**Small autonomous underwater vehicle for survey**

**Who and why**
- Coastal survey and search crews working from small boats, without a crane.
- Our first crews are waiting. We expect changes after their first season, so nothing may lock the shape early.

**Volume and cost**
- 12 a year. A premium product: reliability comes before price.
- The maker is a small precision machine shop with two fitters. There is no money for moulds or dies.

**Handling**
- Stows in 2.2 m length, 380 mm width and 550 mm height, antennas included.
- No more than 80 kg, carried by two people. Each lifting point takes 1,400 N upward.
- Survives being laid on deck without chocks.

**Performance**
- 300 m depth, in sea and fresh water.
- 10 hours at 3 knots; reaches 5 knots.
- Holds course and depth under way. Hovering isn't needed.

**Instruments it must carry**
- Two side-scan sonar arrays, 580 × 54 × 20 mm, looking out about 20 degrees below horizontal.
- Seabed speed log, 120 mm across, looking down.
- Acoustic modem on a 106 mm flange, looking up.
- Obstacle sonar with a 49 × 74 mm face, looking ahead.
- Water probe, 38 mm across and 200 mm long, in undisturbed water.
- Satellite, UHF and wireless LAN antennas that work at the surface.

**Safety and recovery**
- Surfaces by itself on a low battery or a leak.
- Light and radio keep calling for 20 hours after the main supply fails.
- A person alongside can stop the propulsion, in or out of the water.

**Service**
- Charges without being opened.
- Opens, and has its drives replaced, with hand tools on a bench.

## Design

Depth and handling pull against each other. At 300 m the sea presses with 3 MPa, which wants thick metal, while two people must carry the result. The vehicle must also float by a small margin, so mass and volume are one problem.

**How fat, how long**

I start near 70 kg, which needs about 70 litres. A 230 mm hull gives 41.5 litres per metre, so roughly 1.5 m of it is dry, while fittings and fairings displace the rest, and the whole vehicle comes to 1.98 m. At 200 mm a metre gives only 31.4 litres. The same volume would add almost half a metre and break the 2.2 m limit.

The hull is aluminium 6061-T6 with a 6 mm wall. Hoop stress is 3 MPa × 115 / 6 = 58 MPa, or about 145 at the rim of a hole, and the alloy yields at around 270. Buckling decides. A long plain tube of this section collapses at E/(4(1−ν²)) × (t/r)³, about 3 MPa, which leaves no margin. So thick rings divide the hull, and every section joint forms one. Between rings I estimate 8 MPa, to be proved in a pressure chamber. A wound composite tube would be lighter, but needs a mandrel and bonded end rings.

One long tube would need no joints, but the fitters couldn't reach its middle. I use four sections: sonar, battery, control and tail, turned from tube, each from its own ends. A spigot with two O-rings enters the next section, a pin keys it, and three M5 screws hold it. Depth pushes the joints together. For assembly, a vacuum of 0.4 bar over the 220 mm mouth pulls with 1,500 N, so no press is needed.

The front bulkhead is the flat plate in the pressure hull. At 18 mm thick on a 99 mm support radius it sees 1.24 × 3 × (99/18)² = 113 MPa, and about twice that at the rim of a screw hole near the middle. The alloy yields at around 270.

**Where the instruments go**

The arrays set the length of the sonar section: 580 mm of array between seams 614 mm apart. They sit on milled rails, 21 degrees below horizontal. Modem and log each reach through the wall with one sealed neck and stand on printed saddles. The obstacle sonar looks out through a window in the flooded nose. The probe lies in a pod under the hull with an eye in front, and the antennas stand on a mast.

Nose, tail fairing, mast and pod are flooded, so they carry no depth pressure. They are printed in PA12 with walls of 3 to 4 mm. Moulded shells would need the tools that we can't buy, and a printed shape can change between vehicles.

**Energy**

At 3 knots I budget 160 W, about half of it for propulsion. Twelve prismatic cells of 3.65 V and 50 Ah give 2.19 kWh. With a tenth held back, that is 1,970 / 160 = 12 hours. Small round cells would mean some 180 of them and their welds; these twelve take eleven screwed bus bars. They lie low, with their lower corners less than 4 mm from the bore, which helps to keep the vehicle upright. Printed plastic and foam keep them off metal.

**Steering**

Side thrusters earn their place only when hovering, so I leave them out. An upright cross of four fins would be 394 mm wide, over the limit. Turned 45 degrees into an X, the same fins measure 285 mm at rest and about 331 mm hard over. Three fins in a Y would fit too, but with one jammed, two can't control pitch, yaw and roll. The X still has three.

A fin is 112 × 87 mm. At 5 knots it lifts about 30 N, some 18 mm behind its shaft: 0.54 N m. Seal and bush bring my estimate to just under 1 N m. Each servo is rated at 1 N m and peaks at 3.2. Depth pushes the 12 mm shaft inward with 340 N; a collar passes this to a ball bearing, so the servo carries torque only.

Laid down without chocks, the vehicle rolls onto a fin. I take 325 N at the tip, 230 N of it across, and double it for a hard landing. At the wet bush that bends the shaft with 460 N × 95 mm / 170 mm³ = 260 MPa, and I allow 300 for the steps. Cold-drawn 316 bar yields at 380; annealed bar would bend.

**Propulsion**

At 5 knots I expect 75 N of thrust, 193 W in the water, for which the propeller takes about 2.4 N m at 1,100 rpm. A frameless motor of 85 mm drives it directly. A gearbox would allow a smaller motor, but adds wear and oil in a sealed tail. Thrust and depth together push the shaft forward with about 415 N, through a circlip, a 6201 bearing and its screwed retainer. Two seals in tandem, with grease between them, run on a hard-chromed track.

**Lifting**

Twice the weight of 70 kg is 1,373 N, which agrees with the 1,400 N asked. Both handles are milled from aluminium. The aft one has the thinner grip, 13 mm high by 10 thick, and sees about 70 MPa over its 101 mm opening. If the vehicle hangs by the aft handle, the pull runs far above the hull's axis, and the top M5 screw of the tail joint takes up to about 1,400 N. That is 110 MPa of shear in its core, and even soft A4 bears about 120. Carried level by handles 1.43 m apart, the hull bends with about 1,373 × 1.43 / 8 = 245 N m. At a joint that puts some 710 N on each of the two lower screws, 172 mm below the top edge, still a small load for an M5.

**Wiring, assembly and service**

Sonars, navigation unit, computer, radios, cells, motor, servos, connectors and seals are bought. Most of the electronics sit on two bent-sheet chassis, wired on the bench out to sockets on their end discs. Leads from hull fittings run along the wall and plug in at the hull's mouth. One trunk runs from section to section with a plug at each joint. No cable crosses a moving joint.

Hull fittings and their leads go in first, then the two chassis. The battery is built up cell by cell and screwed to the control section, and the battery hull slides over it. Then the sections close, fairings go on, and fins and propeller follow. To change a servo, the fitter parts the tail from the control section, unplugs the trunk and the leak board, and removes fins, propeller, aft handle, tail fairing and eight flange screws. With the fins at zero, the coupling slots lie along the hull, so motor and servos slide out astern and the four fin seals stay undisturbed.

A magnetic key on the flank cuts the drives when taken off, wet or dry. A screwed key would take up to six turns, too slow for a hand caught in the propeller. This one has a bayonet: a quarter turn frees it from two lugs, and a spring keeps them in their seats, so a tug on its cord doesn't stop a mission.

**Check against the brief**

- Stowage: met. 1.98 m long of 2.2, about 331 mm wide of 380 with the fins hard over, and 489 mm of 550 from pod to antenna tip.
- Mass: 70 kg of the 80 on the budget, without the drop weight. That is still 35 kg a person, and leaves 10 kg for the weight and whatever floats it. Whether that is enough isn't shown until the weight is sized.
- Lifting, 1,400 N: met by calculation at both handles, with 70 MPa in the thinner grip against a yield of 270.
- Deck without chocks: not met yet. The shaft holds by calculation. The printed fin, with under 3 mm of wall beside the shaft at its root, is to be tested, and so is the printed pod, which touches the deck first. The servo's gears don't hold: 460 N on the tip's leading corner, 11 mm ahead of the shaft, twists it with 5 N m, above the servo's peak, and on the trailing corner, 100 mm behind the shaft, with 46. Each coupling must therefore slip at a torque between the 1 N m of steering and that peak, and catch again at one angle only. Whether this fits between servo and shaft has to be worked out, and the gears are to be tested with it.
- Depth, 300 m: to be tested.
- Sea and fresh water: to be tested in a tank. I trim to 0.8 kg of buoyancy in the sea. Fresh water takes 1.7 kg away, and removing nine trim plates that weigh 0.15 kg each in water gives 1.35 back.
- Endurance: met on the power budget, 12 hours against 10, until age or cold takes a sixth of the cells' capacity.
- 5 knots: to be tested. The motor works at its full continuous rating there, with no margin. If the propeller asks for more, it must get a finer pitch and turn faster; the motor reaches 1,450 rpm.
- Course and depth under way: to be tested. Hard over at 5 knots and full depth, a servo works at almost its full rating. Should seal and bush drag more than I estimate, a stronger servo must go in. Below steering speed the fins do nothing.
- Instruments: all fitted but the obstacle sonar, which is drawn 1 mm small each way. Its real face would fill the window, which must be opened. The probe's eye starts 16 mm below the log head ahead of it. Whether the water there is undisturbed is to be tested; if not, the pod must reach deeper. Reception is to be tested, since 0.8 kg of buoyancy lifts little more than the mast out of the water.
- Surfacing: not met yet. On an alarm the vehicle climbs under power. I carry no drop weight, so more than 0.8 kg of water aboard with a dead motor sinks it, and in fresh water more than 0.45 kg. This is the weakest point, and I chose it for simplicity. The vehicle must carry a drop weight after all, let go by the backup supply at either alarm. Its size has to be worked out from the leak that it must outweigh, and carrying it costs as much buoyancy.
- Calling for 20 hours: met on the budget. The backup holds 49 Wh and the beacons take 1.75 W, with the radio on for one minute in ten: 28 hours before losses and about 24 after. A pack aged to 80% lasts only 19, so it must be changed sooner.
- Charging closed: met, through a capped socket on the upper port side.
- Stopping by hand: met by calculation. The key comes off at a quarter turn, wet or dry. A tug of 100 N on its cord puts 50 N on each lug, over 2.5 × 1.45 mm of the key's acetal. That is 14 MPa, and acetal yields at about 65.
- Hand tools: met for opening and for replacing the servos. Closing also takes a vacuum pump. The motor is bonded in, so its housing and rotor hub are replaced with it. Doing that by hand isn't shown: a puller for the pressed front bearing and a guide for the magnetic rotor have to be worked out.
- No moulds or dies: met. Cost: not costed. Twelve a year: not shown, as the two fitters' hours for each vehicle have yet to be worked out.

The model below still has rigid couplings, no drop weight and too tight a window for the obstacle sonar. I won't release it for building until all three are put right.

design.py (build123d, millimetres) builds the pieces and their assembly, and ends with product, the parts list, where each made piece names the folder of its shop programs. Its other words: bodies: what moves as one, the first standing still; joins: how the copies of a body hold; joints: a tree, each at 0 in the pose drawn; cables: drawn only; order: each copy with the way it comes from, and how far; show: about six seconds of the product at work; yearly: how many are made in a year; spec: the ratings, loads, sizes and flows of such a product; drives: what moves each axis; balances: it walks, flies, swims or balances; tolerances: datums, sizes and fits that matter, by piece. Part 1 of 5:

FILE: design.py
"""Survey AUV, 230 mm by 1.98 m, for 300 m of water: four fins in an X and one propeller.

Hull pieces are drawn about the hull's axis, X, from the nose window (x = 0) aft.
A clock angle runs from the top toward port (-y). Profiles of turned pieces are (along, radius).
"""
import math
from functools import cache
from typing import NamedTuple

from build123d import *


# ---------------------------------------------------------------- places and holes

UP = (Align.CENTER, Align.CENTER, Align.MIN)
DOWN = (Align.CENTER, Align.CENTER, Align.MAX)
SIDES = (-1, 1)
COARSE = {2.5: 0.45, 3: 0.5, 4: 0.7, 5: 0.8, 6: 1.0, 8: 1.25}
CLEAR = {2.5: 2.9, 3: 3.4, 4: 4.5, 5: 5.5, 6: 6.6, 8: 9}
SUNK = 2.24  # head of an ISO 10642 screw, in thread diameters
PIN_PRESS, SEAT_PRESS, TRACK_PLAY = 0.02, 0.006, 0.02  # on the diameter: off a pressed pin's hole, onto a k5 bearing seat, off the shaft that the bearing passes over


def radial(x, clock, r, side=0):
    """A place that looks outward from the hull's axis."""
    return Rot(clock, 0, 0) * Pos(x, side, r)


def aft(x, y=0, z=0):
    return Location(Plane((x, y, z), x_dir=(0, 1, 0), z_dir=(1, 0, 0)))


def fore(x, y=0, z=0):
    return Location(Plane((x, y, z), x_dir=(0, -1, 0), z_dir=(-1, 0, 0)))


def flank(x, y, z):
    """A place that looks to the side on which it lies."""
    return Location(Plane((x, y, z), x_dir=(1, 0, 0), z_dir=(0, math.copysign(1, y), 0)))


def under(x, y, z):
    return Pos(x, y, z) * Rot(180, 0, 0)


def round_axis(place, clocks):
    return [Rot(clock, 0, 0) * place for clock in clocks]


def corners(dx, dy, z=0):
    return [Pos(i * dx / 2, j * dy / 2, z) for i in SIDES for j in SIDES]


def lifted(places, height):
    return [place * Pos(0, 0, height) for place in places]


def flipped(places):
    return [place * Rot(180, 0, 0) for place in places]


def within(frames, places):
    return [frame * place for frame in frames for place in places]


class Holes(NamedTuple):
    """A line of a hole table. Each place is a mouth that looks out of the piece; `above` is the stock over it."""
    kind: str
    places: list
    d: float
    depth: float = 0
    above: float = 0
    through: bool = True
    pitch: float = 0
    sink: float = 0

    @property
    def core(self):
        """Tap drill, and how deep it goes."""
        return round(self.d - self.pitch, 2), self.depth + (0 if self.through else 1.6 * self.pitch)


def drilled(places, d, depth, above=0, sink=0, through=True):
    return Holes("drill", places, d, depth, above, through, sink=sink)


def reamed(places, d, depth, above=0, sink=0, through=True):
    return Holes("ream", places, d, depth, above, through, sink=sink)


def tapped(places, d, depth, above=0, through=False, pitch=0):
    return Holes("tap", places, d, depth, above, through, pitch or COARSE[d])


def spot_faced(places, d, above):
    return Holes("spot", places, d, 0, above)


def cut_holes(table):
    for hole in table:
        with Locations(*lifted(hole.places, hole.above)):
            Cylinder(hole.d / 2, hole.above + hole.depth, align=DOWN, mode=Mode.SUBTRACT)
        with Locations(*hole.places):
            if hole.kind == "tap" and not hole.through:
                Cylinder(hole.core[0] / 2, hole.core[1], align=DOWN, mode=Mode.SUBTRACT)
            if hole.sink:
                Cone(hole.d / 2, hole.sink / 2, (hole.sink - hole.d) / 2, align=DOWN, mode=Mode.SUBTRACT)


def outline(points, plane=Plane.XY):
    """A closed sketch. A third number on a point makes the way to it an arc of that radius."""
    with BuildSketch(plane) as sketch:
        with BuildLine():
            for a, b in zip(points, [*points[1:], points[0]]):
                if len(b) > 2:
                    RadiusArc(a[:2], b[:2], b[2])
                else:
                    Line(a[:2], b[:2])
        make_face()
    return sketch.sketch


def rounded(points, plane=Plane.XY):
    """A polygon. A third number on a point rounds that corner."""
    with BuildSketch(plane) as sketch:
        Polygon(*[point[:2] for point in points], align=None)
        for point in points:
            if len(point) > 2:
                fillet(sketch.vertices().sort_by_distance((*point[:2], 0))[0], point[2])
    return sketch.sketch


ABOUT_Z = Plane((0, 0, 0), x_dir=(0, 0, 1), z_dir=(0, 1, 0))  # for the half section of a piece turned about Z


def half_section(outside, inside=None, plane=Plane.XY):
    inside = inside or [(outside[0][0], 0), (outside[-1][0], 0)]
    return outline([*outside, *inside[::-1]], plane)


class Groove(NamedTuple):
    start: float
    width: float
    root: float
    mouth: float

    @property
    def middle(self):
        return self.start + self.width / 2


def cut_grooves(grooves, axis=Axis.X):
    for start, width, root, mouth in grooves:
        rim = mouth + math.copysign(0.2, mouth - root)
        section = [(start, root), (start + width, root), (start + width, rim), (start, rim)]
        revolve(outline(section, Plane.XY if axis == Axis.X else ABOUT_Z), axis, mode=Mode.SUBTRACT)


def lead(length):
    """How much a 20 degree lead-in takes off the radius."""
    return round(length * math.tan(math.radians(20)), 2)


def ramp(a, b):
    """Length of the 25 degree ramp between two bores."""
    return round(abs(a - b) / math.tan(math.radians(25)))


# ---------------------------------------------------------------- hull

AXIS_Z = 200  # the pod's underside is the lowest point
R = 115
BORE = 109  # a 6 mm wall, which buckles at about 80 bar between the rings
BELT = 103  # bore under ports and blind screws, which leaves 1.8 or more under a drill's point
RING = 98  # bore of spigots and end rings
# Seal lands, grooves and port seats are hard anodised with the rest, and stainless fittings go in with barrier paste.
PLAY, SMALL_PLAY = 0.08, 0.06  # off the radius of a large and of a small spigot; the anodising on the two faces takes 0.04 of it
NOSE_SEAM, BATTERY_SEAM, CONTROL_SEAM, TAIL_SEAM, CONE_SEAM, CONE_END = 270, 884, 1292, 1580, 1697, 1892
TAIL_ARC = 810
SHELL = 3  # wall of the printed fairings
SHELL_PLAY = 0.3
DECK = 113  # flats on top that handle, fin and mast stand on


def tail_r(x):
    return round(R - TAIL_ARC + math.sqrt(TAIL_ARC**2 - (x - TAIL_SEAM) ** 2), 2)


# Section joint: a spigot with two O-rings, and a key pin and three screws on the wet side of them
# The pin is in its slot before the first O-ring touches. A vacuum at the vent then draws the sections home (0.4 bar gives 1500 N).
# Air at the vent pushes them apart again, and so does a blade in the two pry notches.
SPIGOT, SPIGOT_LAND, MOUTH = 33, 14, 110
SPIGOT_GROOVES, BIG_GROOVE, BIG_ROOT = (17, 24), 4.8, 106.2  # for 3.5 cord, squeezed by a fifth; the ring is 2% smaller than the root, so it can't sag and passes mouth and key slot clear
JOINT_CLOCKS, JOINT_SCREW_AT, JOINT_SEAT, SPOT_R = (0, 120, 240), 8, 114, 114.5
# A serrated washer bites into a bare seat under each screw of the bulkhead, the three section joints, the motor flange and the end cone.
# With the bare threads they bond the whole pressure hull to both anodes
BONDING_WASHER, FLANGE_WASHER = (5.3, 10, 0.6), (4.3, 8, 0.5)
KEY_PIN, KEY_PIN_AT, KEY_PIN_CLOCK = (4, 10), 12, 180
NOTCHES = [(KEY_PIN_CLOCK, 2 * KEY_PIN_AT + KEY_PIN[0] + 1, KEY_PIN[0] + 0.2, 0), (135, 16, 6, 90), (315, 16, 6, 90)]  # slots centred on a seam: clock, length, width, turn
JOINTS = [(BATTERY_SEAM, 1), (CONTROL_SEAM, -1), (TAIL_SEAM, 1)]  # seam, and the way that its spigot points


def spigot(seam, way):
    steps = [(0, R - 0.4), (0, MOUTH - 0.1), (SPIGOT_LAND - 1, MOUTH - 0.1), (SPIGOT_LAND + 1, BORE - PLAY),
             (SPIGOT - 3, BORE - PLAY), (SPIGOT, BORE - PLAY - lead(3))]
    return [(seam - way * 0.4, R), *[(seam + way * s, r) for s, r in steps]][::way]


def sleeve(seam, way):
    return [(seam + way * s, r) for s, r in [(0, MOUTH + 0.5), (0.5, MOUTH), (SPIGOT_LAND, MOUTH), (SPIGOT_LAND + 2.75, BORE)]][::way]


def spigot_grooves(seam, way):
    return [Groove(seam + way * (s + BIG_GROOVE / 2) - BIG_GROOVE / 2, BIG_GROOVE, BIG_ROOT, BORE) for s in SPIGOT_GROOVES]


def joint_screws(seam, way, r=JOINT_SEAT):
    return round_axis(Pos(seam + way * JOINT_SCREW_AT, 0, r), JOINT_CLOCKS)


def key_pin(seam, way, r):
    return radial(seam + way * KEY_PIN_AT, KEY_PIN_CLOCK, r)


def spigot_holes(seam, way):
    land = MOUTH - 0.1
    return [tapped(joint_screws(seam, way, land), 5, 6.7), reamed([key_pin(seam, way, land)], KEY_PIN[0] - PIN_PRESS, land - JOINT_SEAT + KEY_PIN[1] + 0.5, through=False)]


def sleeve_holes(seam, way):
    return [spot_faced(joint_screws(seam, way), BONDING_WASHER[1] + 1, 1.5), drilled(joint_screws(seam, way), CLEAR[5], JOINT_SEAT - MOUTH + 0.5)]


def port_holes(places, thread, face, wall):
    """A threaded port on a spot face, for a fitting with an O-ring under its head."""
    return [spot_faced(places, face, 1.5), tapped(places, thread[0], wall + 0.5, through=True, pitch=thread[1])]


M10_FINE, M16_FINE = (10, 1), (16, 1.5)

# ---------------------------------------------------------------- nose

NOSE_FLAT, NOSE_LENGTH = 46, 230  # radius of the flat front; length of the ellipse behind it
WINDOW = (49, 74)
NOSE_VENT_X, NOSE_VENT_D = 80, 22
NOSE_DRAINS = (120, 210)
NOSE_BLEEDS = round_axis(Pos(228, 0, R), (-13, 13))  # let the air out of its crown
SONAR_FRONT = 245  # the nose laps over the sonar hull from here
NOSE_SEAT = R - SHELL - SHELL_PLAY
NOSE_SCREWS = round_axis(Pos(257, 0, NOSE_SEAT), (-13, 13, 90, 180, 270))

BULKHEAD_FACE, BULKHEAD_T, BULKHEAD_END, BULKHEAD_RECESS = 235, 18, 273, 88
BULKHEAD_OUTSIDE = [(BULKHEAD_FACE, 110), (BULKHEAD_FACE + 1, 111), (SONAR_FRONT, 111), (SONAR_FRONT, RING - PLAY),
                    (BULKHEAD_END - 3, RING - PLAY), (BULKHEAD_END, RING - PLAY - lead(3))]
BULKHEAD_INSIDE = [(BULKHEAD_FACE, 0), (BULKHEAD_FACE + BULKHEAD_T, 0), (BULKHEAD_FACE + BULKHEAD_T, BULKHEAD_RECESS), (BULKHEAD_END, BULKHEAD_RECESS)]
BULKHEAD_GROOVES = [Groove(x, BIG_GROOVE, RING - 2.8, RING) for x in (253, 261.5)]
BULKHEAD_SCREWS = round_axis(fore(BULKHEAD_FACE, 0, 104.5), [22.5 + 45 * k for k in range(8)])
FRAME_SCREWS = [fore(BULKHEAD_FACE, 0, z) for z in (62, 30, -2)]
NOSE_PENETRATOR, DEPTH_SENSOR = fore(BULKHEAD_FACE, -52, 30), fore(BULKHEAD_FACE, 52, 30)
NOSE_ANODE, PINGER = fore(BULKHEAD_FACE, -58, -30), fore(BULKHEAD_FACE, 58, -30)
BULKHEAD_HOLES = [drilled(BULKHEAD_SCREWS, CLEAR[4], SONAR_FRONT - BULKHEAD_FACE), tapped([*FRAME_SCREWS, NOSE_ANODE, PINGER], 6, 11.6),
                  tapped([NOSE_PENETRATOR, DEPTH_SENSOR], M10_FINE[0], BULKHEAD_T, through=True, pitch=M10_FINE[1])]

# Nose frame: carries the obstacle sonar, the fore trim weights and the front of the handle
FRAME_W, FRAME_LEG, FRAME_TOP, FRAME_SHELF = 40, 10, 107, -40
FRAME_UNDER = FRAME_SHELF - FRAME_LEG
NOSE_FRAME = [(BULKHEAD_FACE, FRAME_UNDER), (BULKHEAD_FACE, FRAME_TOP), (172, FRAME_TOP), (172, 93, 3), (BULKHEAD_FACE - FRAME_LEG, 78, 9),
              (BULKHEAD_FACE - FRAME_LEG, -18, 9), (185, FRAME_SHELF, 20), (22, FRAME_SHELF), (22, FRAME_UNDER)]
OBSTACLE_SONAR = (76, 62, 80)  # its body behind the window
OBSTACLE_SCREWS = [under(x, y, FRAME_UNDER) for x in (32, 68) for y in (-12, 12)]
# Trim: two stacks of the same plate, 0.15 kg each in water, under the nose frame and in the pod. Each takes eight, on screws to suit.
# The fore stack slides on its slots, for the last degree of pitch
WEIGHT, WEIGHT_HOLES_AT, WEIGHT_SLIDE = (120, 39, 5), 50, 12
FORE_WEIGHT_X, FORE_WEIGHTS, AFT_WEIGHT_X, AFT_WEIGHTS = 150, 6, 1410, 6
FORE_WEIGHT_SCREWS = [under(FORE_WEIGHT_X + s * WEIGHT_HOLES_AT / 2, 0, FRAME_UNDER) for s in SIDES]

# ---------------------------------------------------------------- fittings of the sonar section

FOOT_W, FOOT_T, FOOT_SCREW_Y = 40, 5, 14
HANDLE_T, HANDLE_TOP, HANDLE_TOE, HANDLE_HEEL = 10, 189, 152, 315
MODEM_X, MODEM_FLANGE, MODEM_SEAT, MODEM_FLANGE_TOP = 370, 106, 119, 130
HANDLE = [(HANDLE_TOE, DECK), (HANDLE_HEEL, DECK), (HANDLE_HEEL, MODEM_FLANGE_TOP + 2, 6), (337, MODEM_FLANGE_TOP + 2),
          (337, HANDLE_TOP, 3), (187, HANDLE_TOP, 24)]
HAND_SLOT = (248, 157, 105, 33)  # middle x and z, length, height
GRIP_ROUND = 3
HANDLE_FOOT = (166, HANDLE_HEEL)
HANDLE_EYES = [flank(x, -HANDLE_T / 2, z) for x, z in ((186, 158), (310, 148))]
HANDLE_NOSE_SCREWS = [Pos(182, s * FOOT_SCREW_Y, DECK) for s in SIDES]
HANDLE_HULL_SCREWS = [Pos(282, s * FOOT_SCREW_Y, DECK) for s in SIDES]
HANDLE_HOLES = [drilled(lifted(HANDLE_NOSE_SCREWS + HANDLE_HULL_SCREWS, FOOT_T), CLEAR[5], FOOT_T), drilled(HANDLE_EYES, 5, HANDLE_T)]
NOSE_FRAME_HOLES = [drilled(lifted(FRAME_SCREWS, FRAME_LEG), CLEAR[6], FRAME_LEG), tapped(lifted(HANDLE_NOSE_SCREWS, FRAME_TOP - DECK), 5, 10.3),
                    drilled(OBSTACLE_SCREWS, CLEAR[4], FRAME_LEG), tapped(FORE_WEIGHT_SCREWS, 5, FRAME_LEG, through=True)]

STROBE_X, STROBE_STEM, STROBE_FIN_T, STROBE_FIN_TOP = 433, 8, 16, 172
STROBE_FOOT = (425, 578)
STROBE_FIN = [(STROBE_FOOT[0], DECK), (STROBE_FOOT[1], DECK), (STROBE_FOOT[1], DECK + FOOT_T), (560, DECK + FOOT_T, 8), (508, STROBE_FIN_TOP, 4), (403, STROBE_FIN_TOP, 3), (403, MODEM_FLANGE_TOP + 2),
              (STROBE_FOOT[0], MODEM_FLANGE_TOP + 2, 6)]
STROBE_FIN_SCREWS = [*[Pos(473, s * FOOT_SCREW_Y, DECK) for s in SIDES], Pos(570, 0, DECK)]
STROBE_WAY, STROBE_SHANK, STROBE_WAIST = 10, 9.4, 8  # the hole is wider than the strobe's O-rings, and leaves the stem to find its port
STROBE_SET_SCREW = flank(STROBE_X, STROBE_FIN_T / 2, 152)  # stands in the shank's waist
LANYARD_SCREW = flank(417, -STROBE_FIN_T / 2, 151)
STROBE_FIN_HOLES = [drilled([Pos(STROBE_X, 0, STROBE_FIN_TOP)], STROBE_WAY, STROBE_FIN_TOP - DECK, sink=STROBE_WAY + 1.2), drilled(lifted(STROBE_FIN_SCREWS, FOOT_T), CLEAR[4], FOOT_T),
                    tapped([STROBE_SET_SCREW], 4, STROBE_FIN_T / 2 - 2, through=True), tapped([LANYARD_SCREW], 4, 11.1)]

NECK, NECK_END = 30, 100  # modem and log reach through the hull with a sealed neck
SADDLE_SCREW_Y, SADDLE_SPOT = 27, 110.8
MODEM_SADDLE_D, MODEM_SCREW_X = 98, 32
LOG_X, LOG_D, LOG_SEAT, LOG_FACE, LOG_SCREW_X = 535, 120, 125, 136, 46
LOG_SCREW_SEAT = LOG_FACE - 5.5
MODEM, LOG = radial(MODEM_X, 0, 0), radial(LOG_X, 180, 0)
MODEM_SCREWS, LOG_SCREWS = corners(2 * MODEM_SCREW_X, 2 * SADDLE_SCREW_Y), corners(2 * LOG_SCREW_X, 2 * SADDLE_SCREW_Y)
SADDLE_SPOTS = lifted(within([MODEM], MODEM_SCREWS) + within([LOG], LOG_SCREWS), SADDLE_SPOT)

SKEG_T, SKEG_SEAT, SKEG_DEPTH, SKEG_FROM, SKEG_TO = 12, 114.5, 134, 597, 805
SKEG = [(SKEG_FROM, -SKEG_SEAT), (SKEG_TO, -SKEG_SEAT), (SKEG_TO, -118), (750, -SKEG_DEPTH, 20), (SKEG_FROM, -SKEG_DEPTH)]
SKEG_SCREWS = [radial(x, 180, SKEG_SEAT) for x in (612, 738)]
SKEG_GRIP = 14.5
SKEG_HOLES = [spot_faced(lifted(SKEG_SCREWS, SKEG_GRIP), 8, SKEG_DEPTH - SKEG_SEAT - SKEG_GRIP), drilled(lifted(SKEG_SCREWS, SKEG_GRIP), CLEAR[4], SKEG_GRIP)]

VENT = radial(388, 59, R - 1)
ARRAYS = [radial(0, s * 111, 0) for s in (1, -1)]
RAIL_FROM, RAIL_TO, RAIL_TAB, RAIL_TOP = NOSE_SEAM + 0.5, BATTERY_SEAM - 2, 44, 120
ARRAY_FROM, ARRAY_TO, ARRAY_W, ARRAY_H, ARRAY_RAMPS, ARRAY_TOE = 300, 880, 54, 20, (50, 4), (10, 2.5)
ARRAY_SEAM = (353, 1, 1)  # where its toe meets the potted face: station, width, depth
ARRAY_STEM_X, ARRAY_STEM = 485, 12
RAIL_SCREW_Y = 15
RAIL_SCREWS = [Pos(x, s * RAIL_SCREW_Y, RAIL_TOP) for x in (RAIL_FROM + 6.5, ARRAY_TO - 9) for s in SIDES]
ARRAY_SCREWS = [under(365 + 155 * k, 0, R + 0.2) for k in range(4)]
ARRAY_TOE_SCREWS = [Pos(ARRAY_FROM + ARRAY_TOE[0] / 2, s * RAIL_SCREW_Y, RAIL_TOP) for s in SIDES]
ARRAY_SIDE_SCREWS = [flank(ARRAY_STEM_X, s * ARRAY_W / 2, RAIL_TOP + 4.5) for s in SIDES]  # lock the stem in the array
RAIL = [(RAIL_FROM, -RAIL_TAB / 2, 4), (ARRAY_FROM - 6, -RAIL_TAB / 2, 8), (ARRAY_FROM, -ARRAY_W / 2), (RAIL_TO, -ARRAY_W / 2, 2)]
RAIL += [(point[0], -point[1], *point[2:]) for point in RAIL[::-1]]
RAIL_HOLES = [drilled(RAIL_SCREWS, CLEAR[4], 7), drilled([Pos(ARRAY_STEM_X, 0, RAIL_TOP)], ARRAY_STEM + 1, 6), tapped(ARRAY_TOE_SCREWS, 3, 6.3, through=True),
              spot_faced(ARRAY_SCREWS, 10, 0.5), drilled(ARRAY_SCREWS, CLEAR[4], RAIL_TOP - R, sink=SUNK * 4)]

# A chassis goes in from astern, where it passes no seal land, and two stays hold it to the end of the spigot
STAY_CLOCKS, STAY_REACH, STAY_T, STAY_W, STAY_LEG_R, END_SCREW_R = (68, 292), 30, 4, 10, 90, 102
STAY = [(0, STAY_LEG_R - STAY_W / 2), (STAY_REACH + STAY_T, STAY_LEG_R - STAY_W / 2), (STAY_REACH + STAY_T, END_SCREW_R + 4), (STAY_REACH, END_SCREW_R + 4),
        (STAY_REACH, STAY_LEG_R + STAY_W / 2, 3), (0, STAY_LEG_R + STAY_W / 2)]
STAY_LEG_SCREW, STAY_END_SCREW = (aft(STAY_REACH + STAY_T, 0, r) for r in (STAY_LEG_R, END_SCREW_R))
STAY_HOLES = [drilled([STAY_LEG_SCREW], CLEAR[4], STAY_REACH + STAY_T), drilled([STAY_END_SCREW], CLEAR[4], STAY_T)]


def stay_holes(end):
    return tapped(round_axis(aft(end, 0, END_SCREW_R), STAY_CLOCKS), 4, 7.1)


SONAR_END = BATTERY_SEAM + SPIGOT
SONAR_BAYS = (306, 866)  # between the end rings
SONAR_OUTSIDE = [(SONAR_FRONT, NOSE_SEAT - 1), (SONAR_FRONT + 1, NOSE_SEAT), (NOSE_SEAM, NOSE_SEAT), (NOSE_SEAM, R), *spigot(*JOINTS[0])]
SONAR_INSIDE = [(SONAR_FRONT, RING + lead(3)), (SONAR_FRONT + 3, RING), (SONAR_BAYS[0], RING), (SONAR_BAYS[0] + ramp(RING, BELT), BELT), (622, BELT),
                (622 + ramp(BELT, BORE), BORE), (728 - ramp(BELT, BORE), BORE), (728, BELT), (748, BELT), (748 + ramp(BELT, BORE), BORE),
                (SONAR_BAYS[1] - ramp(RING, BORE), BORE), (SONAR_BAYS[1], RING), (SONAR_END - 0.5, RING), (SONAR_END, RING + 0.5)]
SONAR_FLATS = [(NOSE_SEAM - 1, HANDLE_HEEL + 0.5, 0, DECK), (STROBE_FOOT[0] - 0.5, STROBE_FOOT[1] + 0.5, 0, DECK), (SKEG_FROM - 0.5, SKEG_TO + 0.5, 180, SKEG_SEAT)]
VENT_FACE, VENT_THREAD = port_holes([VENT], M16_FINE, 30, R - BELT)
SONAR_MILLED = [spot_faced(SADDLE_SPOTS, 6, 3), reamed(lifted([MODEM, LOG], R), NECK, R - BELT + 1.5, sink=NECK + 3), VENT_FACE]
SONAR_DRILLED = [tapped(HANDLE_HULL_SCREWS, 5, 8.3), tapped(STROBE_FIN_SCREWS, 4, 6.1), tapped(SKEG_SCREWS, 4, 6.6), tapped(SADDLE_SPOTS, 4, 6.9), VENT_THREAD,
                 reamed([Pos(STROBE_X, 0, DECK)], STROBE_STEM, DECK - BELT + 0.5, sink=STROBE_STEM + 1.2),
                 reamed(within(ARRAYS, [Pos(ARRAY_STEM_X, 0, R)]), ARRAY_STEM, R - BELT + 0.5, sink=ARRAY_STEM + 1.6),
                 tapped(lifted(within(ARRAYS, RAIL_SCREWS), R - 1 - RAIL_TOP), 4, 7.1, above=0.6),
                 tapped(lifted(BULKHEAD_SCREWS, BULKHEAD_FACE - SONAR_FRONT), 4, 11.1), tapped(NOSE_SCREWS, 4, 8.1),
                 stay_holes(SONAR_END), *spigot_holes(*JOINTS[0])]

# ---------------------------------------------------------------- battery section

RELIEF_PLUG = radial(1155, 0, SPOT_R)  # five turns of thread, which only hold it down: the sea presses it onto its seat
BATTERY_OUTSIDE = [(BATTERY_SEAM, R - 0.4), (BATTERY_SEAM + 0.4, R), (CONTROL_SEAM - 0.4, R), (CONTROL_SEAM, R - 0.4)]
BATTERY_INSIDE = sleeve(*JOINTS[0]) + sleeve(*JOINTS[1])
BATTERY_HULL_HOLES = [*sleeve_holes(*JOINTS[0]), *sleeve_holes(*JOINTS[1]), *port_holes([RELIEF_PLUG], M10_FINE, 20, R - BORE)]

CONTROL_FRONT, CONTROL_END = CONTROL_SEAM - SPIGOT, TAIL_SEAM + SPIGOT
CELL, CELLS, CELL_FLOOR = (26.5, 148, 91), 12, -76  # VDA PHEV2 cell
CELL_TOP = CELL_FLOOR + CELL[2]
TERMINAL_Y, TERMINAL_H = 56, 5
# The cells touch only plastic and foam: a printed tray and cover, pads between them and strips on their lids
# Each pad is a heat barrier, and is squeezed by a third. It takes up a cell's 0.3 of tolerance or 3% of swelling, so the pitch and the bus bars stay as they are.
CELL_PAD, PAD_GAP = (146, 89, 2), 1.3
LID_STRIP, STRIP_GAP = (16, 3), 2  # wide, thick; squeezed by a third, it takes up the cells' height
CELL_PITCH = CELL[0] + PAD_GAP
END_PLATE_T, END_PLATE_R, END_PLATE_NOTCH = 6, 106.5, (144, 49)  # the spigot centres the hull before its seal land gets to this plate
FRONT_PLATE_R, FRONT_PLATE_TOP, FRONT_PLATE_TAB = RING - 2, CELL_TOP + 3, (76, 34)  # it enters the sonar hull's spigot
STACK = CELLS * CELL_PITCH + PAD_GAP
STACK_END = CONTROL_FRONT - END_PLATE_T
STACK_FROM = STACK_END - STACK
STACK_MIDDLE = STACK_FROM + STACK / 2
CELL_X = [STACK_FROM + PAD_GAP + CELL[0] / 2 + k * CELL_PITCH for k in range(CELLS)]
TRAY_T, TRAY_TOP, TRAY_L = 2, CELL_TOP + 12, STACK - 0.4
TRAY_W = CELL[1] + 0.8 + 2 * TRAY_T
RUNNER_CLOCKS, RUNNER_T, RUNNER_R = (75, 140, 220, 285), 4, BORE - 0.3  # the hull slides on these four ribs of the tray
RUNNER = [(STACK_FROM + 10, TRAY_W / 2), (STACK_END - 30, TRAY_W / 2), (STACK_END - 30, RUNNER_R - 4), (STACK_END - 40, RUNNER_R),
          (STACK_FROM + 30, RUNNER_R), (STACK_FROM + 10, RUNNER_R - 8)]
COVER_UNDER, HOOD_UNDER, HOOD_Y, COVER_SKIRT = CELL_TOP + STRIP_GAP, TRAY_TOP + 0.5, 35, 5  # two hoods stand over the bus bars
COVER = [(HOOD_Y + TRAY_T, COVER_UNDER), (HOOD_Y + TRAY_T, HOOD_UNDER), (CELL[1] / 2 - TRAY_T, HOOD_UNDER), (CELL[1] / 2 - TRAY_T, HOOD_UNDER - COVER_SKIRT),
         (CELL[1] / 2, HOOD_UNDER - COVER_SKIRT), (CELL[1] / 2, HOOD_UNDER), (TRAY_W / 2, HOOD_UNDER), (TRAY_W / 2, HOOD_UNDER + TRAY_T), (HOOD_Y, HOOD_UNDER + TRAY_T),
         (HOOD_Y, COVER_UNDER + TRAY_T)]
COVER += [(-y, z) for y, z in COVER[::-1]]
CELL_VENT, SENSE_WAY = (8, 26), (1100, 64, 8, 14)  # openings in the cover, narrower than a finger: over each cell's vent, and for the sense leads
TIE_BAR_D, TIE_BAR_Y = 10, 26
TIE_BAR_TOP = COVER_UNDER + TRAY_T + TIE_BAR_D
TIE_BARS = [(s * y, z) for y, z in ((TIE_BAR_Y, CELL_FLOOR - TRAY_T - TIE_BAR_D / 2), (TRAY_W / 2 + TIE_BAR_D / 2, CELL_FLOOR + CELL[2] / 2),
                                    (TIE_BAR_Y, TIE_BAR_TOP - TIE_BAR_D / 2)) for s in SIDES]
TIE_BAR_HOLES = [tapped([Pos(0, 0, STACK), under(0, 0, 0)], 5, 15.3)]
BUS_BAR, BUS_BAR_SLOT, TERMINAL_WASHER = (CELL_PITCH + 18, 18, 2), 7, (5.3, 11, 1.2)
BMS, BMS_Z = (110, 70, 16), TIE_BAR_TOP + 9
BMS_SCREWS = [(s * 15, BMS_Z) for s in SIDES]
BATTERY_CLOCKS = (60, 120, 240, 300)
LEAK_BOARD, LEAK_HOLES_AT, LEAK_PLUGS, BOARD_T = (40, 18), 30, [(-4, 4), (4, 4)], 1.6
BATTERY_LEAK_Z, BATTERY_LEAK_WAY, PLATE_GROMMET = -95, (12, -82), (3, 5, 7)
TIE_HOLES = drilled([Pos(y, z, END_PLATE_T) for y, z in TIE_BARS], CLEAR[5], END_PLATE_T, sink=SUNK * 5)
BMS_HOLES = drilled([Pos(y, z, END_PLATE_T) for y, z in BMS_SCREWS], CLEAR[4], END_PLATE_T, sink=SUNK * 4)
END_PLATE_HOLES = [TIE_HOLES, BMS_HOLES, drilled([Rot(0, 0, c) * Pos(0, END_SCREW_R, END_PLATE_T) for c in BATTERY_CLOCKS], CLEAR[4], END_PLATE_T),
                   tapped([Pos(s * LEAK_HOLES_AT / 2, BATTERY_LEAK_Z, END_PLATE_T) for s in SIDES], 3, END_PLATE_T, through=True),
                   drilled([Pos(*BATTERY_LEAK_WAY, END_PLATE_T)], PLATE_GROMMET[1], END_PLATE_T)]

# ---------------------------------------------------------------- pod

POD_FROM, POD_TO, POD_HALF, POD_BOTTOM, POD_RISE, POD_EDGE = 1111, 1560, 39, -AXIS_Z, 12, 12
POD_PLAN = [(1215, POD_HALF), (1300, 37.5), (1395, 33), (1480, 25), (POD_TO - 14, 14)]  # half widths behind the round nose
POD_EYE, PROBE_Z, POD_SLOT = 38, -171, (1320, -163, 34, 5)
PROBE_FROM, PROBE_TO, PROBE_D, POD_DRAIN_X = 1126, 1326, 38, 1140
POD_TAIL_DRAINS = [flank(1522, s * POD_HALF, -180) for s in SIDES]
POD_ON_BED = Rot(0, 0, 45)  # it lies along the diagonal of the powder bed
CRADLE_FROM, CRADLE_TO, CRADLE_CLOCK, CRADLE_T = 1150, 1320, 145, 4
KEEL_TO, KEEL_HALF, KEEL_BOTTOM, KEEL_STEP = 1443, 20, -146, (1330, -138)  # the aft trim weights hang behind its step
AFT_WEIGHT_SCREWS = [under(AFT_WEIGHT_X + s * WEIGHT_HOLES_AT / 2, 0, KEEL_STEP[1]) for s in SIDES]
POD_SCREWS = [flank(x, s * KEEL_HALF, -128) for x in (1215, 1260, 1395) for s in SIDES]
POD_GRIP = 9
PROBE_SCREWS = [Pos(x, 0, KEEL_BOTTOM + 8) for x in (1180, 1300)]
INSERT, WEIGHT_INSERT = (5, 8), (6, 10)  # heat-set inserts M4 and M5: outside, length
STRAP_X, STRAP_W, STRAP_T, STRAP_WRAP = (1199, 1274), 10, 0.8, 136
STRAP_BEND, STRAP_FLAT, STRAP_TAB, STRAP_HOLE_AT, STRAP_GAP = 1.5, 2, 10, 5, 1
STRAP_PULL = 0.1  # how much closer than the hull it is rolled
STRAP_TAB_AT = STRAP_FLAT + STRAP_BEND  # from the end of the wrap to the tab's face under the screw head
STRAP_SCREW_R = R + STRAP_T + STRAP_BEND + STRAP_HOLE_AT
STRAP_SCREWS = [Rot(s * STRAP_WRAP, 0, 0) * Pos(x, -s * STRAP_TAB_AT, STRAP_SCREW_R) * Rot(-s * 90, 0, 0) for x in STRAP_X for s in SIDES]
LUG = (14, 13, 18)  # wide, high, long

# ---------------------------------------------------------------- control section and mast

CONTROL_BAYS = (1298, 1576)  # between the end rings
CONTROL_OUTSIDE = spigot(*JOINTS[1]) + spigot(*JOINTS[2])
CONTROL_INSIDE = [(CONTROL_FRONT, RING + 0.5), (CONTROL_FRONT + 0.5, RING), (CONTROL_BAYS[0], RING), (CONTROL_BAYS[0] + ramp(RING, BORE), BORE),
                  (1446 - ramp(BELT, BORE), BORE), (1446, BELT), (1502, BELT), (1502 + ramp(BELT, BORE), BORE),
                  (CONTROL_BAYS[1] - ramp(RING, BORE), BORE), (CONTROL_BAYS[1], RING), (CONTROL_END - 0.5, RING), (CONTROL_END, RING + 0.5)]
PORTS_X = 1467
CHARGE_SOCKET, START_SOCKET = radial(PORTS_X, 46, R - 1), radial(PORTS_X, 90, SPOT_R)
PROBE_SOCKET = radial(1490, 180, SPOT_R)
BURST_PLUG = radial(1461, 180, R - 1)  # under the pod: it lets a failing cell's gas out at 2 bar, and the joint screws hold 4.8
MAST_FROM, MAST_TO, MAST_RAKE, MAST_TOP, MAST_SLOPE = 1330, 1607, 16, 192, (1555, 164)
MAST_KNEE, MAST_EDGE = 40, 3  # blends: from the top into the slope, and round the top's edge
MAST_PLAN = [(1425, 31), (1470, 29), (1520, 23), (1570, 14), (MAST_TO - 5, 6)]
MAST_FRAME_HALF, MAST_FOOT_TOP, MAST_GRIP = 17, 129, 3
MAST_SEAT, MAST_FRAME_CLEAR = (1440, 1508), R + 0.5  # the frame stands only where the hull is thick
MAST_FRAME = [(1414, MAST_FRAME_CLEAR), (MAST_SEAT[0], MAST_FRAME_CLEAR, 6), (MAST_SEAT[0] + 8, DECK), (MAST_SEAT[1] - 8, DECK), (MAST_SEAT[1], MAST_FRAME_CLEAR, 6),
              (1519, MAST_FRAME_CLEAR), (1519, MAST_FOOT_TOP, 3), (1449, MAST_FOOT_TOP, 6), (1449, 184, 3), (1414, 184, 3)]
MAST_BLEED, MAST_KEY_HOLE = (Pos(x, 0, MAST_TOP) for x in (1462, TAIL_SEAM + JOINT_SCREW_AT))  # lets the air out; reaches the tail joint's top screw
MAST_FRAME_WINDOW = (1431.5, 149, 17, 32, 6)
MAST_SCREWS = [flank(x, s * MAST_FRAME_HALF, z) for s in SIDES for x, z in ((1424, 173), (1441, 176), (1424, 123), (1441, 121), (1510, 121))]
MAST_FOOT_SCREWS = [Pos(x, s * 10, DECK) for x in (1465, 1491) for s in SIDES]
MAST_FOOT_GRIP = 10.5
MAST_FRAME_HOLES = [tapped(MAST_SCREWS, 4, 10.1), spot_faced(lifted(MAST_FOOT_SCREWS, MAST_FOOT_GRIP), 8, MAST_FOOT_TOP - DECK - MAST_FOOT_GRIP),
                    drilled(lifted(MAST_FOOT_SCREWS, MAST_FOOT_GRIP), CLEAR[4], MAST_FOOT_GRIP)]
GNSS_X, GNSS_D, GNSS_H, GNSS_SCREWS_AT = 1388, 94, 35, 30
RADOME_SCREWS = [Rot(0, 0, 45 + 90 * k) * aft(GNSS_D / 2 - 0.2, 0, 6) for k in range(4)]
WIFI_X, WIFI_D, WIFI_H = 1492, 11, 56
UHF_X, UHF_D, UHF_H, UHF_BOW = 1537, 13, 94, 20
MAST_SOCKET = Pos(1478, 0, DECK)  # takes all three antenna leads on one plug
MAST_FRAME_HOLES.append(drilled(lifted([MAST_SOCKET], MAST_FOOT_TOP - DECK), 21, MAST_FOOT_TOP - DECK))
CONTROL_FLATS = [(*MAST_SEAT, 0, DECK)]
BATTERY_SCREWS = round_axis(fore(CONTROL_FRONT, 0, END_SCREW_R), BATTERY_CLOCKS)
CONTROL_MILLED = [tapped(MAST_FOOT_SCREWS, 4, 6.6), port_holes([MAST_SOCKET], M10_FINE, 20, DECK - BELT)[1],
                  *port_holes([PROBE_SOCKET], M10_FINE, 20, R - BELT), *port_holes([START_SOCKET], M10_FINE, 22, R - BELT),
                  *port_holes([CHARGE_SOCKET, BURST_PLUG], M16_FINE, 28, R - BELT)]
CONTROL_DRILLED = [stay_holes(CONTROL_END), tapped(BATTERY_SCREWS, 4, 7.1), *spigot_holes(*JOINTS[1]), *spigot_holes(*JOINTS[2])]

# ---------------------------------------------------------------- chassis and electronics
# A chassis is wired on the bench, out to sockets on its end discs. What is fitted to a hull goes in first, and its lead runs along the wall to the hull's mouth.
# The discs' notches pass over these leads, which are then plugged in at the mouth.

DISC_R, DISC_T = RING - 0.2, 5
LEAD_R, DISC_NOTCH_R = 84, 76  # how far from the axis the leads run, and the notches' floors lie
DISC_NOTCHES = [(0, 20), *[(s * clock, 16) for clock in (46, 90, 111) for s in SIDES], (180, 32)]  # clock, width
CHASSIS_T, CHASSIS_W, CHASSIS_H, CHASSIS_UNDER, CHASSIS_NOTCH = 2, 140, 44, -62, 6
FLOOR = CHASSIS_UNDER + CHASSIS_T
SLOT, SLOT_PITCH, SLOT_UP = (44, 14), 56, 27  # slots in the sides of a chassis
SONAR_BAY, CONTROL_BAY = (303, SONAR_END - STAY_REACH - DISC_T), (1277, CONTROL_END - STAY_REACH - DISC_T)
DISCS = [place for start, end in (SONAR_BAY, CONTROL_BAY) for place in (fore(start), aft(end))]
CHASSIS_SCREWS = [(y, CHASSIS_UNDER + 30) for y in (-48, 0, 48)]
FAN, FAN_HOLES_AT, FAN_Z = (60, 15), 50, 16
SOCKET_Y, SOCKET_Z, SOCKET_D, SOCKET_HOLES_AT = 20, 64, 18, 28  # the trunk to port, the battery to starboard
PANEL_INNER, PANEL_OUTER, PANEL_ROWS = 47, 66, (-2, 18, 38)
PANEL_HOLES = [(s * y, z) for s in SIDES for y, rows in ((PANEL_INNER, PANEL_ROWS), (PANEL_OUTER, PANEL_ROWS[:2])) for z in rows]
PANEL = {name: fore(SONAR_BAY[0] - DISC_T, *PANEL_HOLES[k]) for name, k in {
    "obstacle sonar": 1, "strobe": 2, "port array": 3, "sonar leak": 5, "depth": 6, "modem": 7, "starboard array": 8, "log": 9}.items()}
PANEL |= {name: aft(CONTROL_BAY[1] + DISC_T, *PANEL_HOLES[k]) for name, k in {"GNSS": 0, "WLAN": 1, "UHF": 2, "control leak": 3, "start": 4, "probe": 7}.items()}
DISC_HOLES = [tapped([*[Rot(0, 0, c) * Pos(0, STAY_LEG_R, DISC_T) for c in STAY_CLOCKS], *[Pos(y, z, DISC_T) for y, z in CHASSIS_SCREWS],
                      *within([Pos(0, FAN_Z, DISC_T)], corners(FAN_HOLES_AT, FAN_HOLES_AT))], 4, DISC_T, through=True),
              tapped([Pos(i * SOCKET_Y + j * SOCKET_HOLES_AT / 2, SOCKET_Z, DISC_T) for i in SIDES for j in SIDES], 3, DISC_T, through=True),
              tapped([Pos(y, z, DISC_T) for y, z in PANEL_HOLES], M10_FINE[0], DISC_T, through=True, pitch=M10_FINE[1])]
LEAK_TAPE = (30, 16, 1.5)
BILGES = [(340, BELT), (675, BORE), (1345, BORE), (1533.5, BORE), (1640, RING)]  # station and bore: a leak board is taped to the floor at each, and 3 mm of water wets it


class Unit(NamedTuple):
    """A bought box on a chassis floor: its middle, its size, and the sockets on its lid."""
    x: float
    y: float
    size: tuple
    sockets: list

    @property
    def place(self):
        return Pos(self.x, self.y, FLOOR)

    @property
    def screws(self):
        return corners(self.size[0] - 14, self.size[1] - 14)

    def socket(self, k):
        return Vector(self.x + self.sockets[k][0], self.y + self.sockets[k][1], FLOOR + self.size[2] + SOCKET_H)


SOCKET_H = 12
MODEM_UNIT = Unit(425, 0, (50, 104, 35), [(0, -24), (0, 24)])
INERTIAL_UNIT = Unit(535, 0, (140, 120, 80), [(-48, 16)])
LOG_UNIT = Unit(655, 0, (70, 110, 45), [(0, 0), (0, 32)])
SONAR_UNIT = Unit(795, 0, (160, 115, 60), [(-60, -44), (-60, 44), (-30, -22), (45, -22)])
COMPUTER = Unit(1440, 0, (96, 104, 50), [(-30, -36), (30, 16), (30, 36)])
RADIO = Unit(1522, -30, (56, 54, 30), [(-18, -14), (0, -14), (18, -14), (-18, 14), (0, 14)])  # three antennas, supply, Ethernet
SWITCH = Unit(1522, 30, (56, 54, 24), [(x, y) for x in (-16, 2) for y in (-14, 4)])
SONAR_UNITS, CONTROL_UNITS = [MODEM_UNIT, INERTIAL_UNIT, LOG_UNIT, SONAR_UNIT], [COMPUTER, RADIO, SWITCH]
STANDOFF_D, STANDOFF_L = 4.2, 10
MAIN_BOARD, MAIN_BOARD_HOLES = (84, 116), (74, 106)
PAYLOAD_BOARD, POWER_BOARD = (Pos(x, 0, CHASSIS_UNDER + STANDOFF_L) for x in (352, 1342))
POWER_PLUGS = {"battery": (-31, 36), "aft supply": (31, 36), "fore supply": (31, 16), "aft signals": (36, -10), "fore signals": (36, -28), "computer": (25, -51),
               "radio": (10, -51), "switch": (-3, -51), "backup": (-19, -51), "leak": (-36, -42), "start": (-36, -29), "battery signals": (-36, -14), "fan": (-36, -1)}
PAYLOAD_PLUGS = {"supply": (33, 36), "signals": (36, 16), "sonar": (36, -2), "inertial": (36, -20), "modem": (36, -36), "log": (20, -51), "strobe": (4, -51),
                 "obstacle sonar": (-36, -30), "leak": (-36, 18), "depth": (-36, 34)}
KEEL_WEIGHT, KEEL_WEIGHT_X, KEEL_WEIGHT_HOLES_AT = (180, 60, 5), 535, 155  # its thickness is chosen when the vehicle is first weighed
KEEL_WEIGHT_SCREWS = corners(KEEL_WEIGHT_HOLES_AT, 44)
KEEL_WEIGHT_HOLES = [tapped(KEEL_WEIGHT_SCREWS, 5, KEEL_WEIGHT[2], through=True)]


def floor_holes(units, board):
    """(x, y, diameter) of the holes in a chassis floor."""
    holes = [(p.position.X, p.position.Y, CLEAR[4]) for unit in units for p in within([unit.place], unit.screws)]
    return holes + [(p.position.X, p.position.Y, STANDOFF_D) for p in within([board], corners(*MAIN_BOARD_HOLES))]


SONAR_FLOOR = floor_holes(SONAR_UNITS, PAYLOAD_BOARD) + [(KEEL_WEIGHT_X + p.position.X, p.position.Y, CLEAR[5]) for p in KEEL_WEIGHT_SCREWS]
CONTROL_FLOOR = floor_holes(CONTROL_UNITS, POWER_BOARD)


def slots(length):
    """Where the slots lie along a side, from its middle."""
    count = int((length - 12) // SLOT_PITCH)
    return [(k - (count - 1) / 2) * SLOT_PITCH for k in range(count)]


# ---------------------------------------------------------------- fins

FIN_X, FIN_CLOCKS, FIN_RANGE = CONE_SEAM, (45, 135, 225, 315), 30
FINS = [radial(FIN_X, clock, 0) for clock in FIN_CLOCKS]
FIN_CHORD, FIN_SPAN, FIN_ROOT_T, FIN_TIP_T, FIN_LEAN, FIN_ROOT, FIN_AHEAD = 112, 87, 18, 14, 7, 108.2, 22
FIN_SCREW = flank(0, 7.6, 132)
# Cartridge, by its distance from the hull's axis
# Laid on deck without chocks, the vehicle rolls onto one fin: 325 N on its tip, 230 of them across, and twice that when it is set down hard.
# The shaft runs in a ball bearing at its dry end and in a wet bush close under the fin, 27 apart, with the seal between them.
# Set down hard, the bearing takes 1640 N (static rating 2360), the bush 2100 N (17 MPa) and the shaft about 300 MPa (it yields at 380).
FIN_LOAD = 325
FIN_SHAFT, FIN_SHAFT_FROM, FIN_SHAFT_TO, TONGUE, TONGUE_TO = 12, 59, 160, 3.95, 65
TONGUE_PLAY, FLANK_BAND = 0.05, 0.01  # in the coupling's slot, and plus or minus on each flank of tongue and slot
# Inside the fin the shaft steps down twice, so that the seal's lip passes flat and screw hole without touching them. The flat looks aft, where bending doesn't strain it.
FIN_STOCK, FIN_STEP, FIN_END, FIN_END_STEP, FIN_FLAT, FIN_FLAT_FROM, FIN_PLAY = 11, 116, 9.5, 137, 3.5, 142, 0.1
CARTRIDGE_D, CARTRIDGE_FROM, CARTRIDGE_SEAT, CARTRIDGE_TO, CARTRIDGE_FLANGE, CAP_T = 34, 65.5, 96.5, 101, 48, 2
B6001, B6201 = (12, 28, 8, 17.1), (12, 32, 10, 18.4)  # bore, outside, width, inner ring
FIN_BEARING, FIN_SHOULDERS = 69, (7, 12)  # shoulders: the radii on which inner and outer ring bear
FIN_SEAL, FIN_SEAL_AT, FIN_BUSH, FIN_BUSH_AT = (12, 20, 5), 89, (12, 14, 10), 95  # bore, outside, length
BUSH_PRESS, BUSH_PLAY = 0.04, 0.04  # on the diameter: onto its outside, and onto its bore as pressed in
CLIP_T, FIN_CLIP_T = 1, 1.2
BEARING_STOP, FIN_BUSH_TO = FIN_BEARING + B6001[2], FIN_BUSH_AT + FIN_BUSH[2]
FIN_COLLAR = (BEARING_STOP, BEARING_STOP + 3)  # it passes the sea's push to the bearing, and can't leave through the neck
CARTRIDGE_R, FIN_BEARING_R, FIN_NECK_R, FIN_SEAL_R = CARTRIDGE_D / 2 - SMALL_PLAY, B6001[1] / 2, FIN_SHAFT / 2 + 0.2, FIN_SEAL[1] / 2
CARTRIDGE_OUTSIDE = [(CARTRIDGE_FROM, CARTRIDGE_R - lead(2)), (CARTRIDGE_FROM + 2, CARTRIDGE_R), (CARTRIDGE_SEAT, CARTRIDGE_R),
                     (CARTRIDGE_SEAT, CARTRIDGE_FLANGE / 2), (CARTRIDGE_TO, CARTRIDGE_FLANGE / 2)]
CARTRIDGE_NECK = FIN_COLLAR[1] + 0.5
CARTRIDGE_INSIDE = [(CARTRIDGE_FROM, FIN_BEARING_R + 0.3), (CARTRIDGE_FROM + 0.3, FIN_BEARING_R), (BEARING_STOP, FIN_BEARING_R), (BEARING_STOP, FIN_SHOULDERS[1]),
                    (CARTRIDGE_NECK, FIN_SHOULDERS[1]), (CARTRIDGE_NECK, FIN_NECK_R), (FIN_SEAL_AT, FIN_NECK_R), (FIN_SEAL_AT, FIN_SEAL_R),
                    (CARTRIDGE_TO - 1.5, FIN_SEAL_R), (CARTRIDGE_TO, FIN_SEAL_R + lead(1.5))]
CARTRIDGE_GROOVES = [Groove(r, 2.7, CARTRIDGE_D / 2 - 1.6, CARTRIDGE_D / 2) for r in (83, 89)]
CARTRIDGE_CLIP = Groove(FIN_BEARING - FIN_CLIP_T - 0.1, FIN_CLIP_T + 0.1, 14.7, FIN_BEARING_R)  # DIN 472, 28
CARTRIDGE_SCREWS = corners(29, 29)
CARTRIDGE_HOLES = [drilled(lifted(CARTRIDGE_SCREWS, CARTRIDGE_TO), CLEAR[3], CARTRIDGE_TO - CARTRIDGE_SEAT)]
# The cap's spigot is centred in the seal's bore and closes its groove. The bush is pressed in from below, up to a lip.
CAP_R, CAP_BOSS_R, CAP_TOP, CAP_LIP_R = FIN_SEAL_R - SMALL_PLAY, 9, FIN_BUSH_TO + 1, FIN_SHAFT / 2 + 0.5
CAP_OUTSIDE = [(FIN_BUSH_AT, CAP_R - 0.3), (FIN_BUSH_AT + 0.3, CAP_R), (CARTRIDGE_TO, CAP_R), (CARTRIDGE_TO, CARTRIDGE_FLANGE / 2), (CARTRIDGE_TO + CAP_T, CARTRIDGE_FLANGE / 2),
               (CARTRIDGE_TO + CAP_T, CAP_BOSS_R + 1), (CARTRIDGE_TO + CAP_T + 1, CAP_BOSS_R), (CAP_TOP, CAP_BOSS_R)]

CAP_INSIDE = [(FIN_BUSH_AT, FIN_BUSH[1] / 2 + lead(0.8)), (FIN_BUSH_AT + 0.8, FIN_BUSH[1] / 2), (FIN_BUSH_TO, FIN_BUSH[1] / 2), (FIN_BUSH_TO, CAP_LIP_R), (CAP_TOP, CAP_LIP_R)]
CAP_HOLES = [drilled(lifted(CARTRIDGE_SCREWS, CARTRIDGE_TO + CAP_T), CLEAR[3], CAP_T)]
FIN_SEAT, FIN_TRACK = (FIN_SHAFT + SEAT_PRESS) / 2, (FIN_SHAFT - TRACK_PLAY) / 2
FIN_STEPS = [(FIN_STEP, FIN_TRACK), (FIN_STEP + 3, FIN_STOCK / 2), (FIN_END_STEP, FIN_STOCK / 2), (FIN_FLAT_FROM, FIN_END / 2)]
FIN_SHAFT_OUTSIDE = [(FIN_SHAFT_FROM, FIN_SHAFT / 2 - 0.5), (FIN_SHAFT_FROM + 0.5, FIN_TRACK), (FIN_BEARING, FIN_TRACK), (FIN_BEARING, FIN_SEAT), (FIN_COLLAR[0], FIN_SEAT),
                     (FIN_COLLAR[0], FIN_SHOULDERS[0]), (FIN_COLLAR[1], FIN_SHOULDERS[0]), (FIN_COLLAR[1], FIN_TRACK), *FIN_STEPS,
                     (FIN_SHAFT_TO - 2, FIN_END / 2), (FIN_SHAFT_TO, FIN_END / 2 - lead(2))]
FIN_SOCKET = [(along, r + FIN_PLAY) for along, r in ((CAP_TOP, FIN_TRACK), *FIN_STEPS, (FIN_SHAFT_TO, FIN_END / 2))]  # the fin stands on the shaft's end
FIN_SHAFT_HOLES = [tapped([flank(0, FIN_STOCK / 2, FIN_SCREW.position.Z)], 2.5, 6.8)]
# Standard servo, from the underside of its ears
SERVO_SEAT, SERVO_CASE, SERVO_AXIS, SERVO_DOWN, SERVO_UP, SERVO_EARS, SERVO_EAR_T = 38, (40.4, 20), 10.1, 26.7, 10, 54.5, 2.5
SERVO_MIDDLE = SERVO_AXIS - SERVO_CASE[0] / 2
SERVO_SCREWS = within([Pos(SERVO_MIDDLE, 0, 0)], corners(49.5, 10))
SERVO_END, SERVO_LEAD_Z, SERVO_RELIEF = SERVO_MIDDLE + SERVO_CASE[0] / 2, 4 - SERVO_DOWN, (3, 6, 4)  # the lead leaves the case's end through a strain relief: long, wide, high
SERVO_EAR_HOLE, SERVO_GROMMET = 4.4, (2.6, 6.5, 1)  # eyelet, flange and its thickness: the servo floats 0.3 on its grommets, and lines up with the fin shaft
SPLINE, SPLINE_FROM, SPLINE_TO, HORN_D, HORN_T, HORN_TOP = 5.9, 11.6, 15.4, 20, 3, 17
# With the fin at zero the coupling's slot lies along the hull, so motor and servos slide out astern and leave the cartridges sealed.
COUPLING_D, COUPLING_H, COUPLING_SLOT, COUPLING_LEAD, COUPLING_GRIP = 22, 9, (TONGUE + TONGUE_PLAY, 5.5), 0.6, 5
COUPLING_LAND, COUPLING_FLARE = 6, 6  # half the length of the slot's flanks, and the length of the lead-in at each end
COUPLING_FLANK = [(s * (COUPLING_LAND + out), COUPLING_SLOT[0] / 2 + lead(out)) for s, out in ((1, COUPLING_FLARE), (1, 0), (-1, 0), (-1, COUPLING_FLARE))]
COUPLING_SCREWS = [Pos(0, s * 7, COUPLING_GRIP) for s in SIDES]
COUPLING_HOLES = [spot_faced(COUPLING_SCREWS, 6, COUPLING_H - COUPLING_GRIP), drilled(COUPLING_SCREWS, CLEAR[3], COUPLING_GRIP)]

# ---------------------------------------------------------------- tail

TAIL_END, TAIL_BORE = 1738, 80
CONE_SEAT = SHELL + SHELL_PLAY
TAIL_OUTSIDE = [(TAIL_SEAM, R - 0.4), (TAIL_SEAM + 0.4, R), (CONE_SEAM, tail_r(CONE_SEAM), TAIL_ARC), (CONE_SEAM, tail_r(CONE_SEAM) - CONE_SEAT),
                (TAIL_END, tail_r(TAIL_END) - CONE_SEAT, TAIL_ARC)]
TAIL_INSIDE = [*sleeve(*JOINTS[2]), (CONTROL_END + 1, BORE), (CONTROL_END + 1, BORE - 2), (CONTROL_END + 9, BORE - 2), (CONTROL_END + 9, RING),  # room for the stays
               (1660, RING), (1666, 92), (1674, 92), (1676, TAIL_BORE), (TAIL_END - 2.5, TAIL_BORE), (TAIL_END, TAIL_BORE + lead(2.5))]
AFT_PAD = Pos(CONE_SEAM, 0, 105.5)  # the aft handle's foot kinks here, to follow hull and fairing
AFT_PAD_SLOPES, AFT_FOOT, AFT_FOOT_W = (5, 9.5), (1611, 1762), 36


def aft_pad(x, y=0, above=0):
    """A place on the seat of the aft handle."""
    slope = AFT_PAD_SLOPES[x > CONE_SEAM]
    return AFT_PAD * Rot(0, slope, 0) * Pos((x - CONE_SEAM) / math.cos(math.radians(slope)), y, above)


def aft_edge(x, above=0):
    return x, aft_pad(x).position.Z + above


AFT_HANDLE_FOOT = [aft_edge(x) for x in (AFT_FOOT[0], CONE_SEAM, AFT_FOOT[1])] + [aft_edge(x, FOOT_T) for x in (AFT_FOOT[1], CONE_SEAM, AFT_FOOT[0])]
AFT_HANDLE = [*AFT_HANDLE_FOOT[:4], (*aft_edge(1745, FOOT_T), 6), (1740, 166, 22), (AFT_FOOT[0], 166, 22)]
AFT_HAND_SLOT = (1676.5, 137, 101, 32)
AFT_HANDLE_SCREWS = [aft_pad(x, s * 12) for x in (1632, 1684) for s in SIDES]
AFT_HANDLE_TIP_SCREW = aft_pad(1756)
AFT_HANDLE_HOLES = [drilled(lifted(AFT_HANDLE_SCREWS, FOOT_T), CLEAR[5], FOOT_T, above=0.1), drilled(lifted([AFT_HANDLE_TIP_SCREW], FOOT_T), 3.8, FOOT_T, above=0.1)]
CONE_SCREW_X, CONE_GRIP, CONE_CLOCKS = 1705, 2.6, (71, 118, 242, 289)
CONE_SCREWS = round_axis(Pos(CONE_SCREW_X, 0, tail_r(CONE_SCREW_X) - CONE_SEAT), CONE_CLOCKS)
CONE_REAR_X, CONE_REAR_CLOCKS, CONE_REAR_GRIP, CONE_VENT_X = 1843, (114, 246), 18.5, 1767
CONE_RIM_X, CONE_RIM_GRIP = 1888, 5.5
FLANGE_SCREW_R = 88
FLANGE_SCREWS = round_axis(aft(TAIL_END, 0, FLANGE_SCREW_R), [22.5 + 45 * k for k in range(8)])
FLANGE_DOWEL, DOWEL = aft(TAIL_END, 0, FLANGE_SCREW_R), (4, 12)
TAIL_MILLED = [*sleeve_holes(*JOINTS[2]), spot_faced(lifted(FINS, CARTRIDGE_SEAT), CARTRIDGE_FLANGE + 1, 14),
               reamed(lifted(FINS, CARTRIDGE_SEAT), CARTRIDGE_D, CARTRIDGE_SEAT - TAIL_BORE + 2, sink=CARTRIDGE_D + 1.4),
               tapped(lifted(within(FINS, CARTRIDGE_SCREWS), CARTRIDGE_SEAT), 3, 6.4), tapped(AFT_HANDLE_SCREWS, 5, 8.3)]
TAIL_DRILLED = [tapped(FLANGE_SCREWS, 4, 9.1), reamed([FLANGE_DOWEL], DOWEL[0] - PIN_PRESS, DOWEL[1] / 2 + 0.5, through=False), tapped(CONE_SCREWS, 4, 8.5, above=0.5)]

# Motor, 85 x 23 frameless, and its housing
STATOR_D, STATOR_BORE, STATOR_L, WINDING_H, ROTOR_BORE, AIR_GAP, STATOR_SEAT = 85, 63, 23, 5.5, 51, 0.6, 1775
HOUSING_FROM, FLANGE_TO, FLANGE_R, HOUSING_R, HOUSING_BORE, HOUSING_END = 1718, 1746, 94, 48, 36, 1885
SHIELD_FROM, SHIELD_TO, SHIELD_R = 1720, 1732, 56
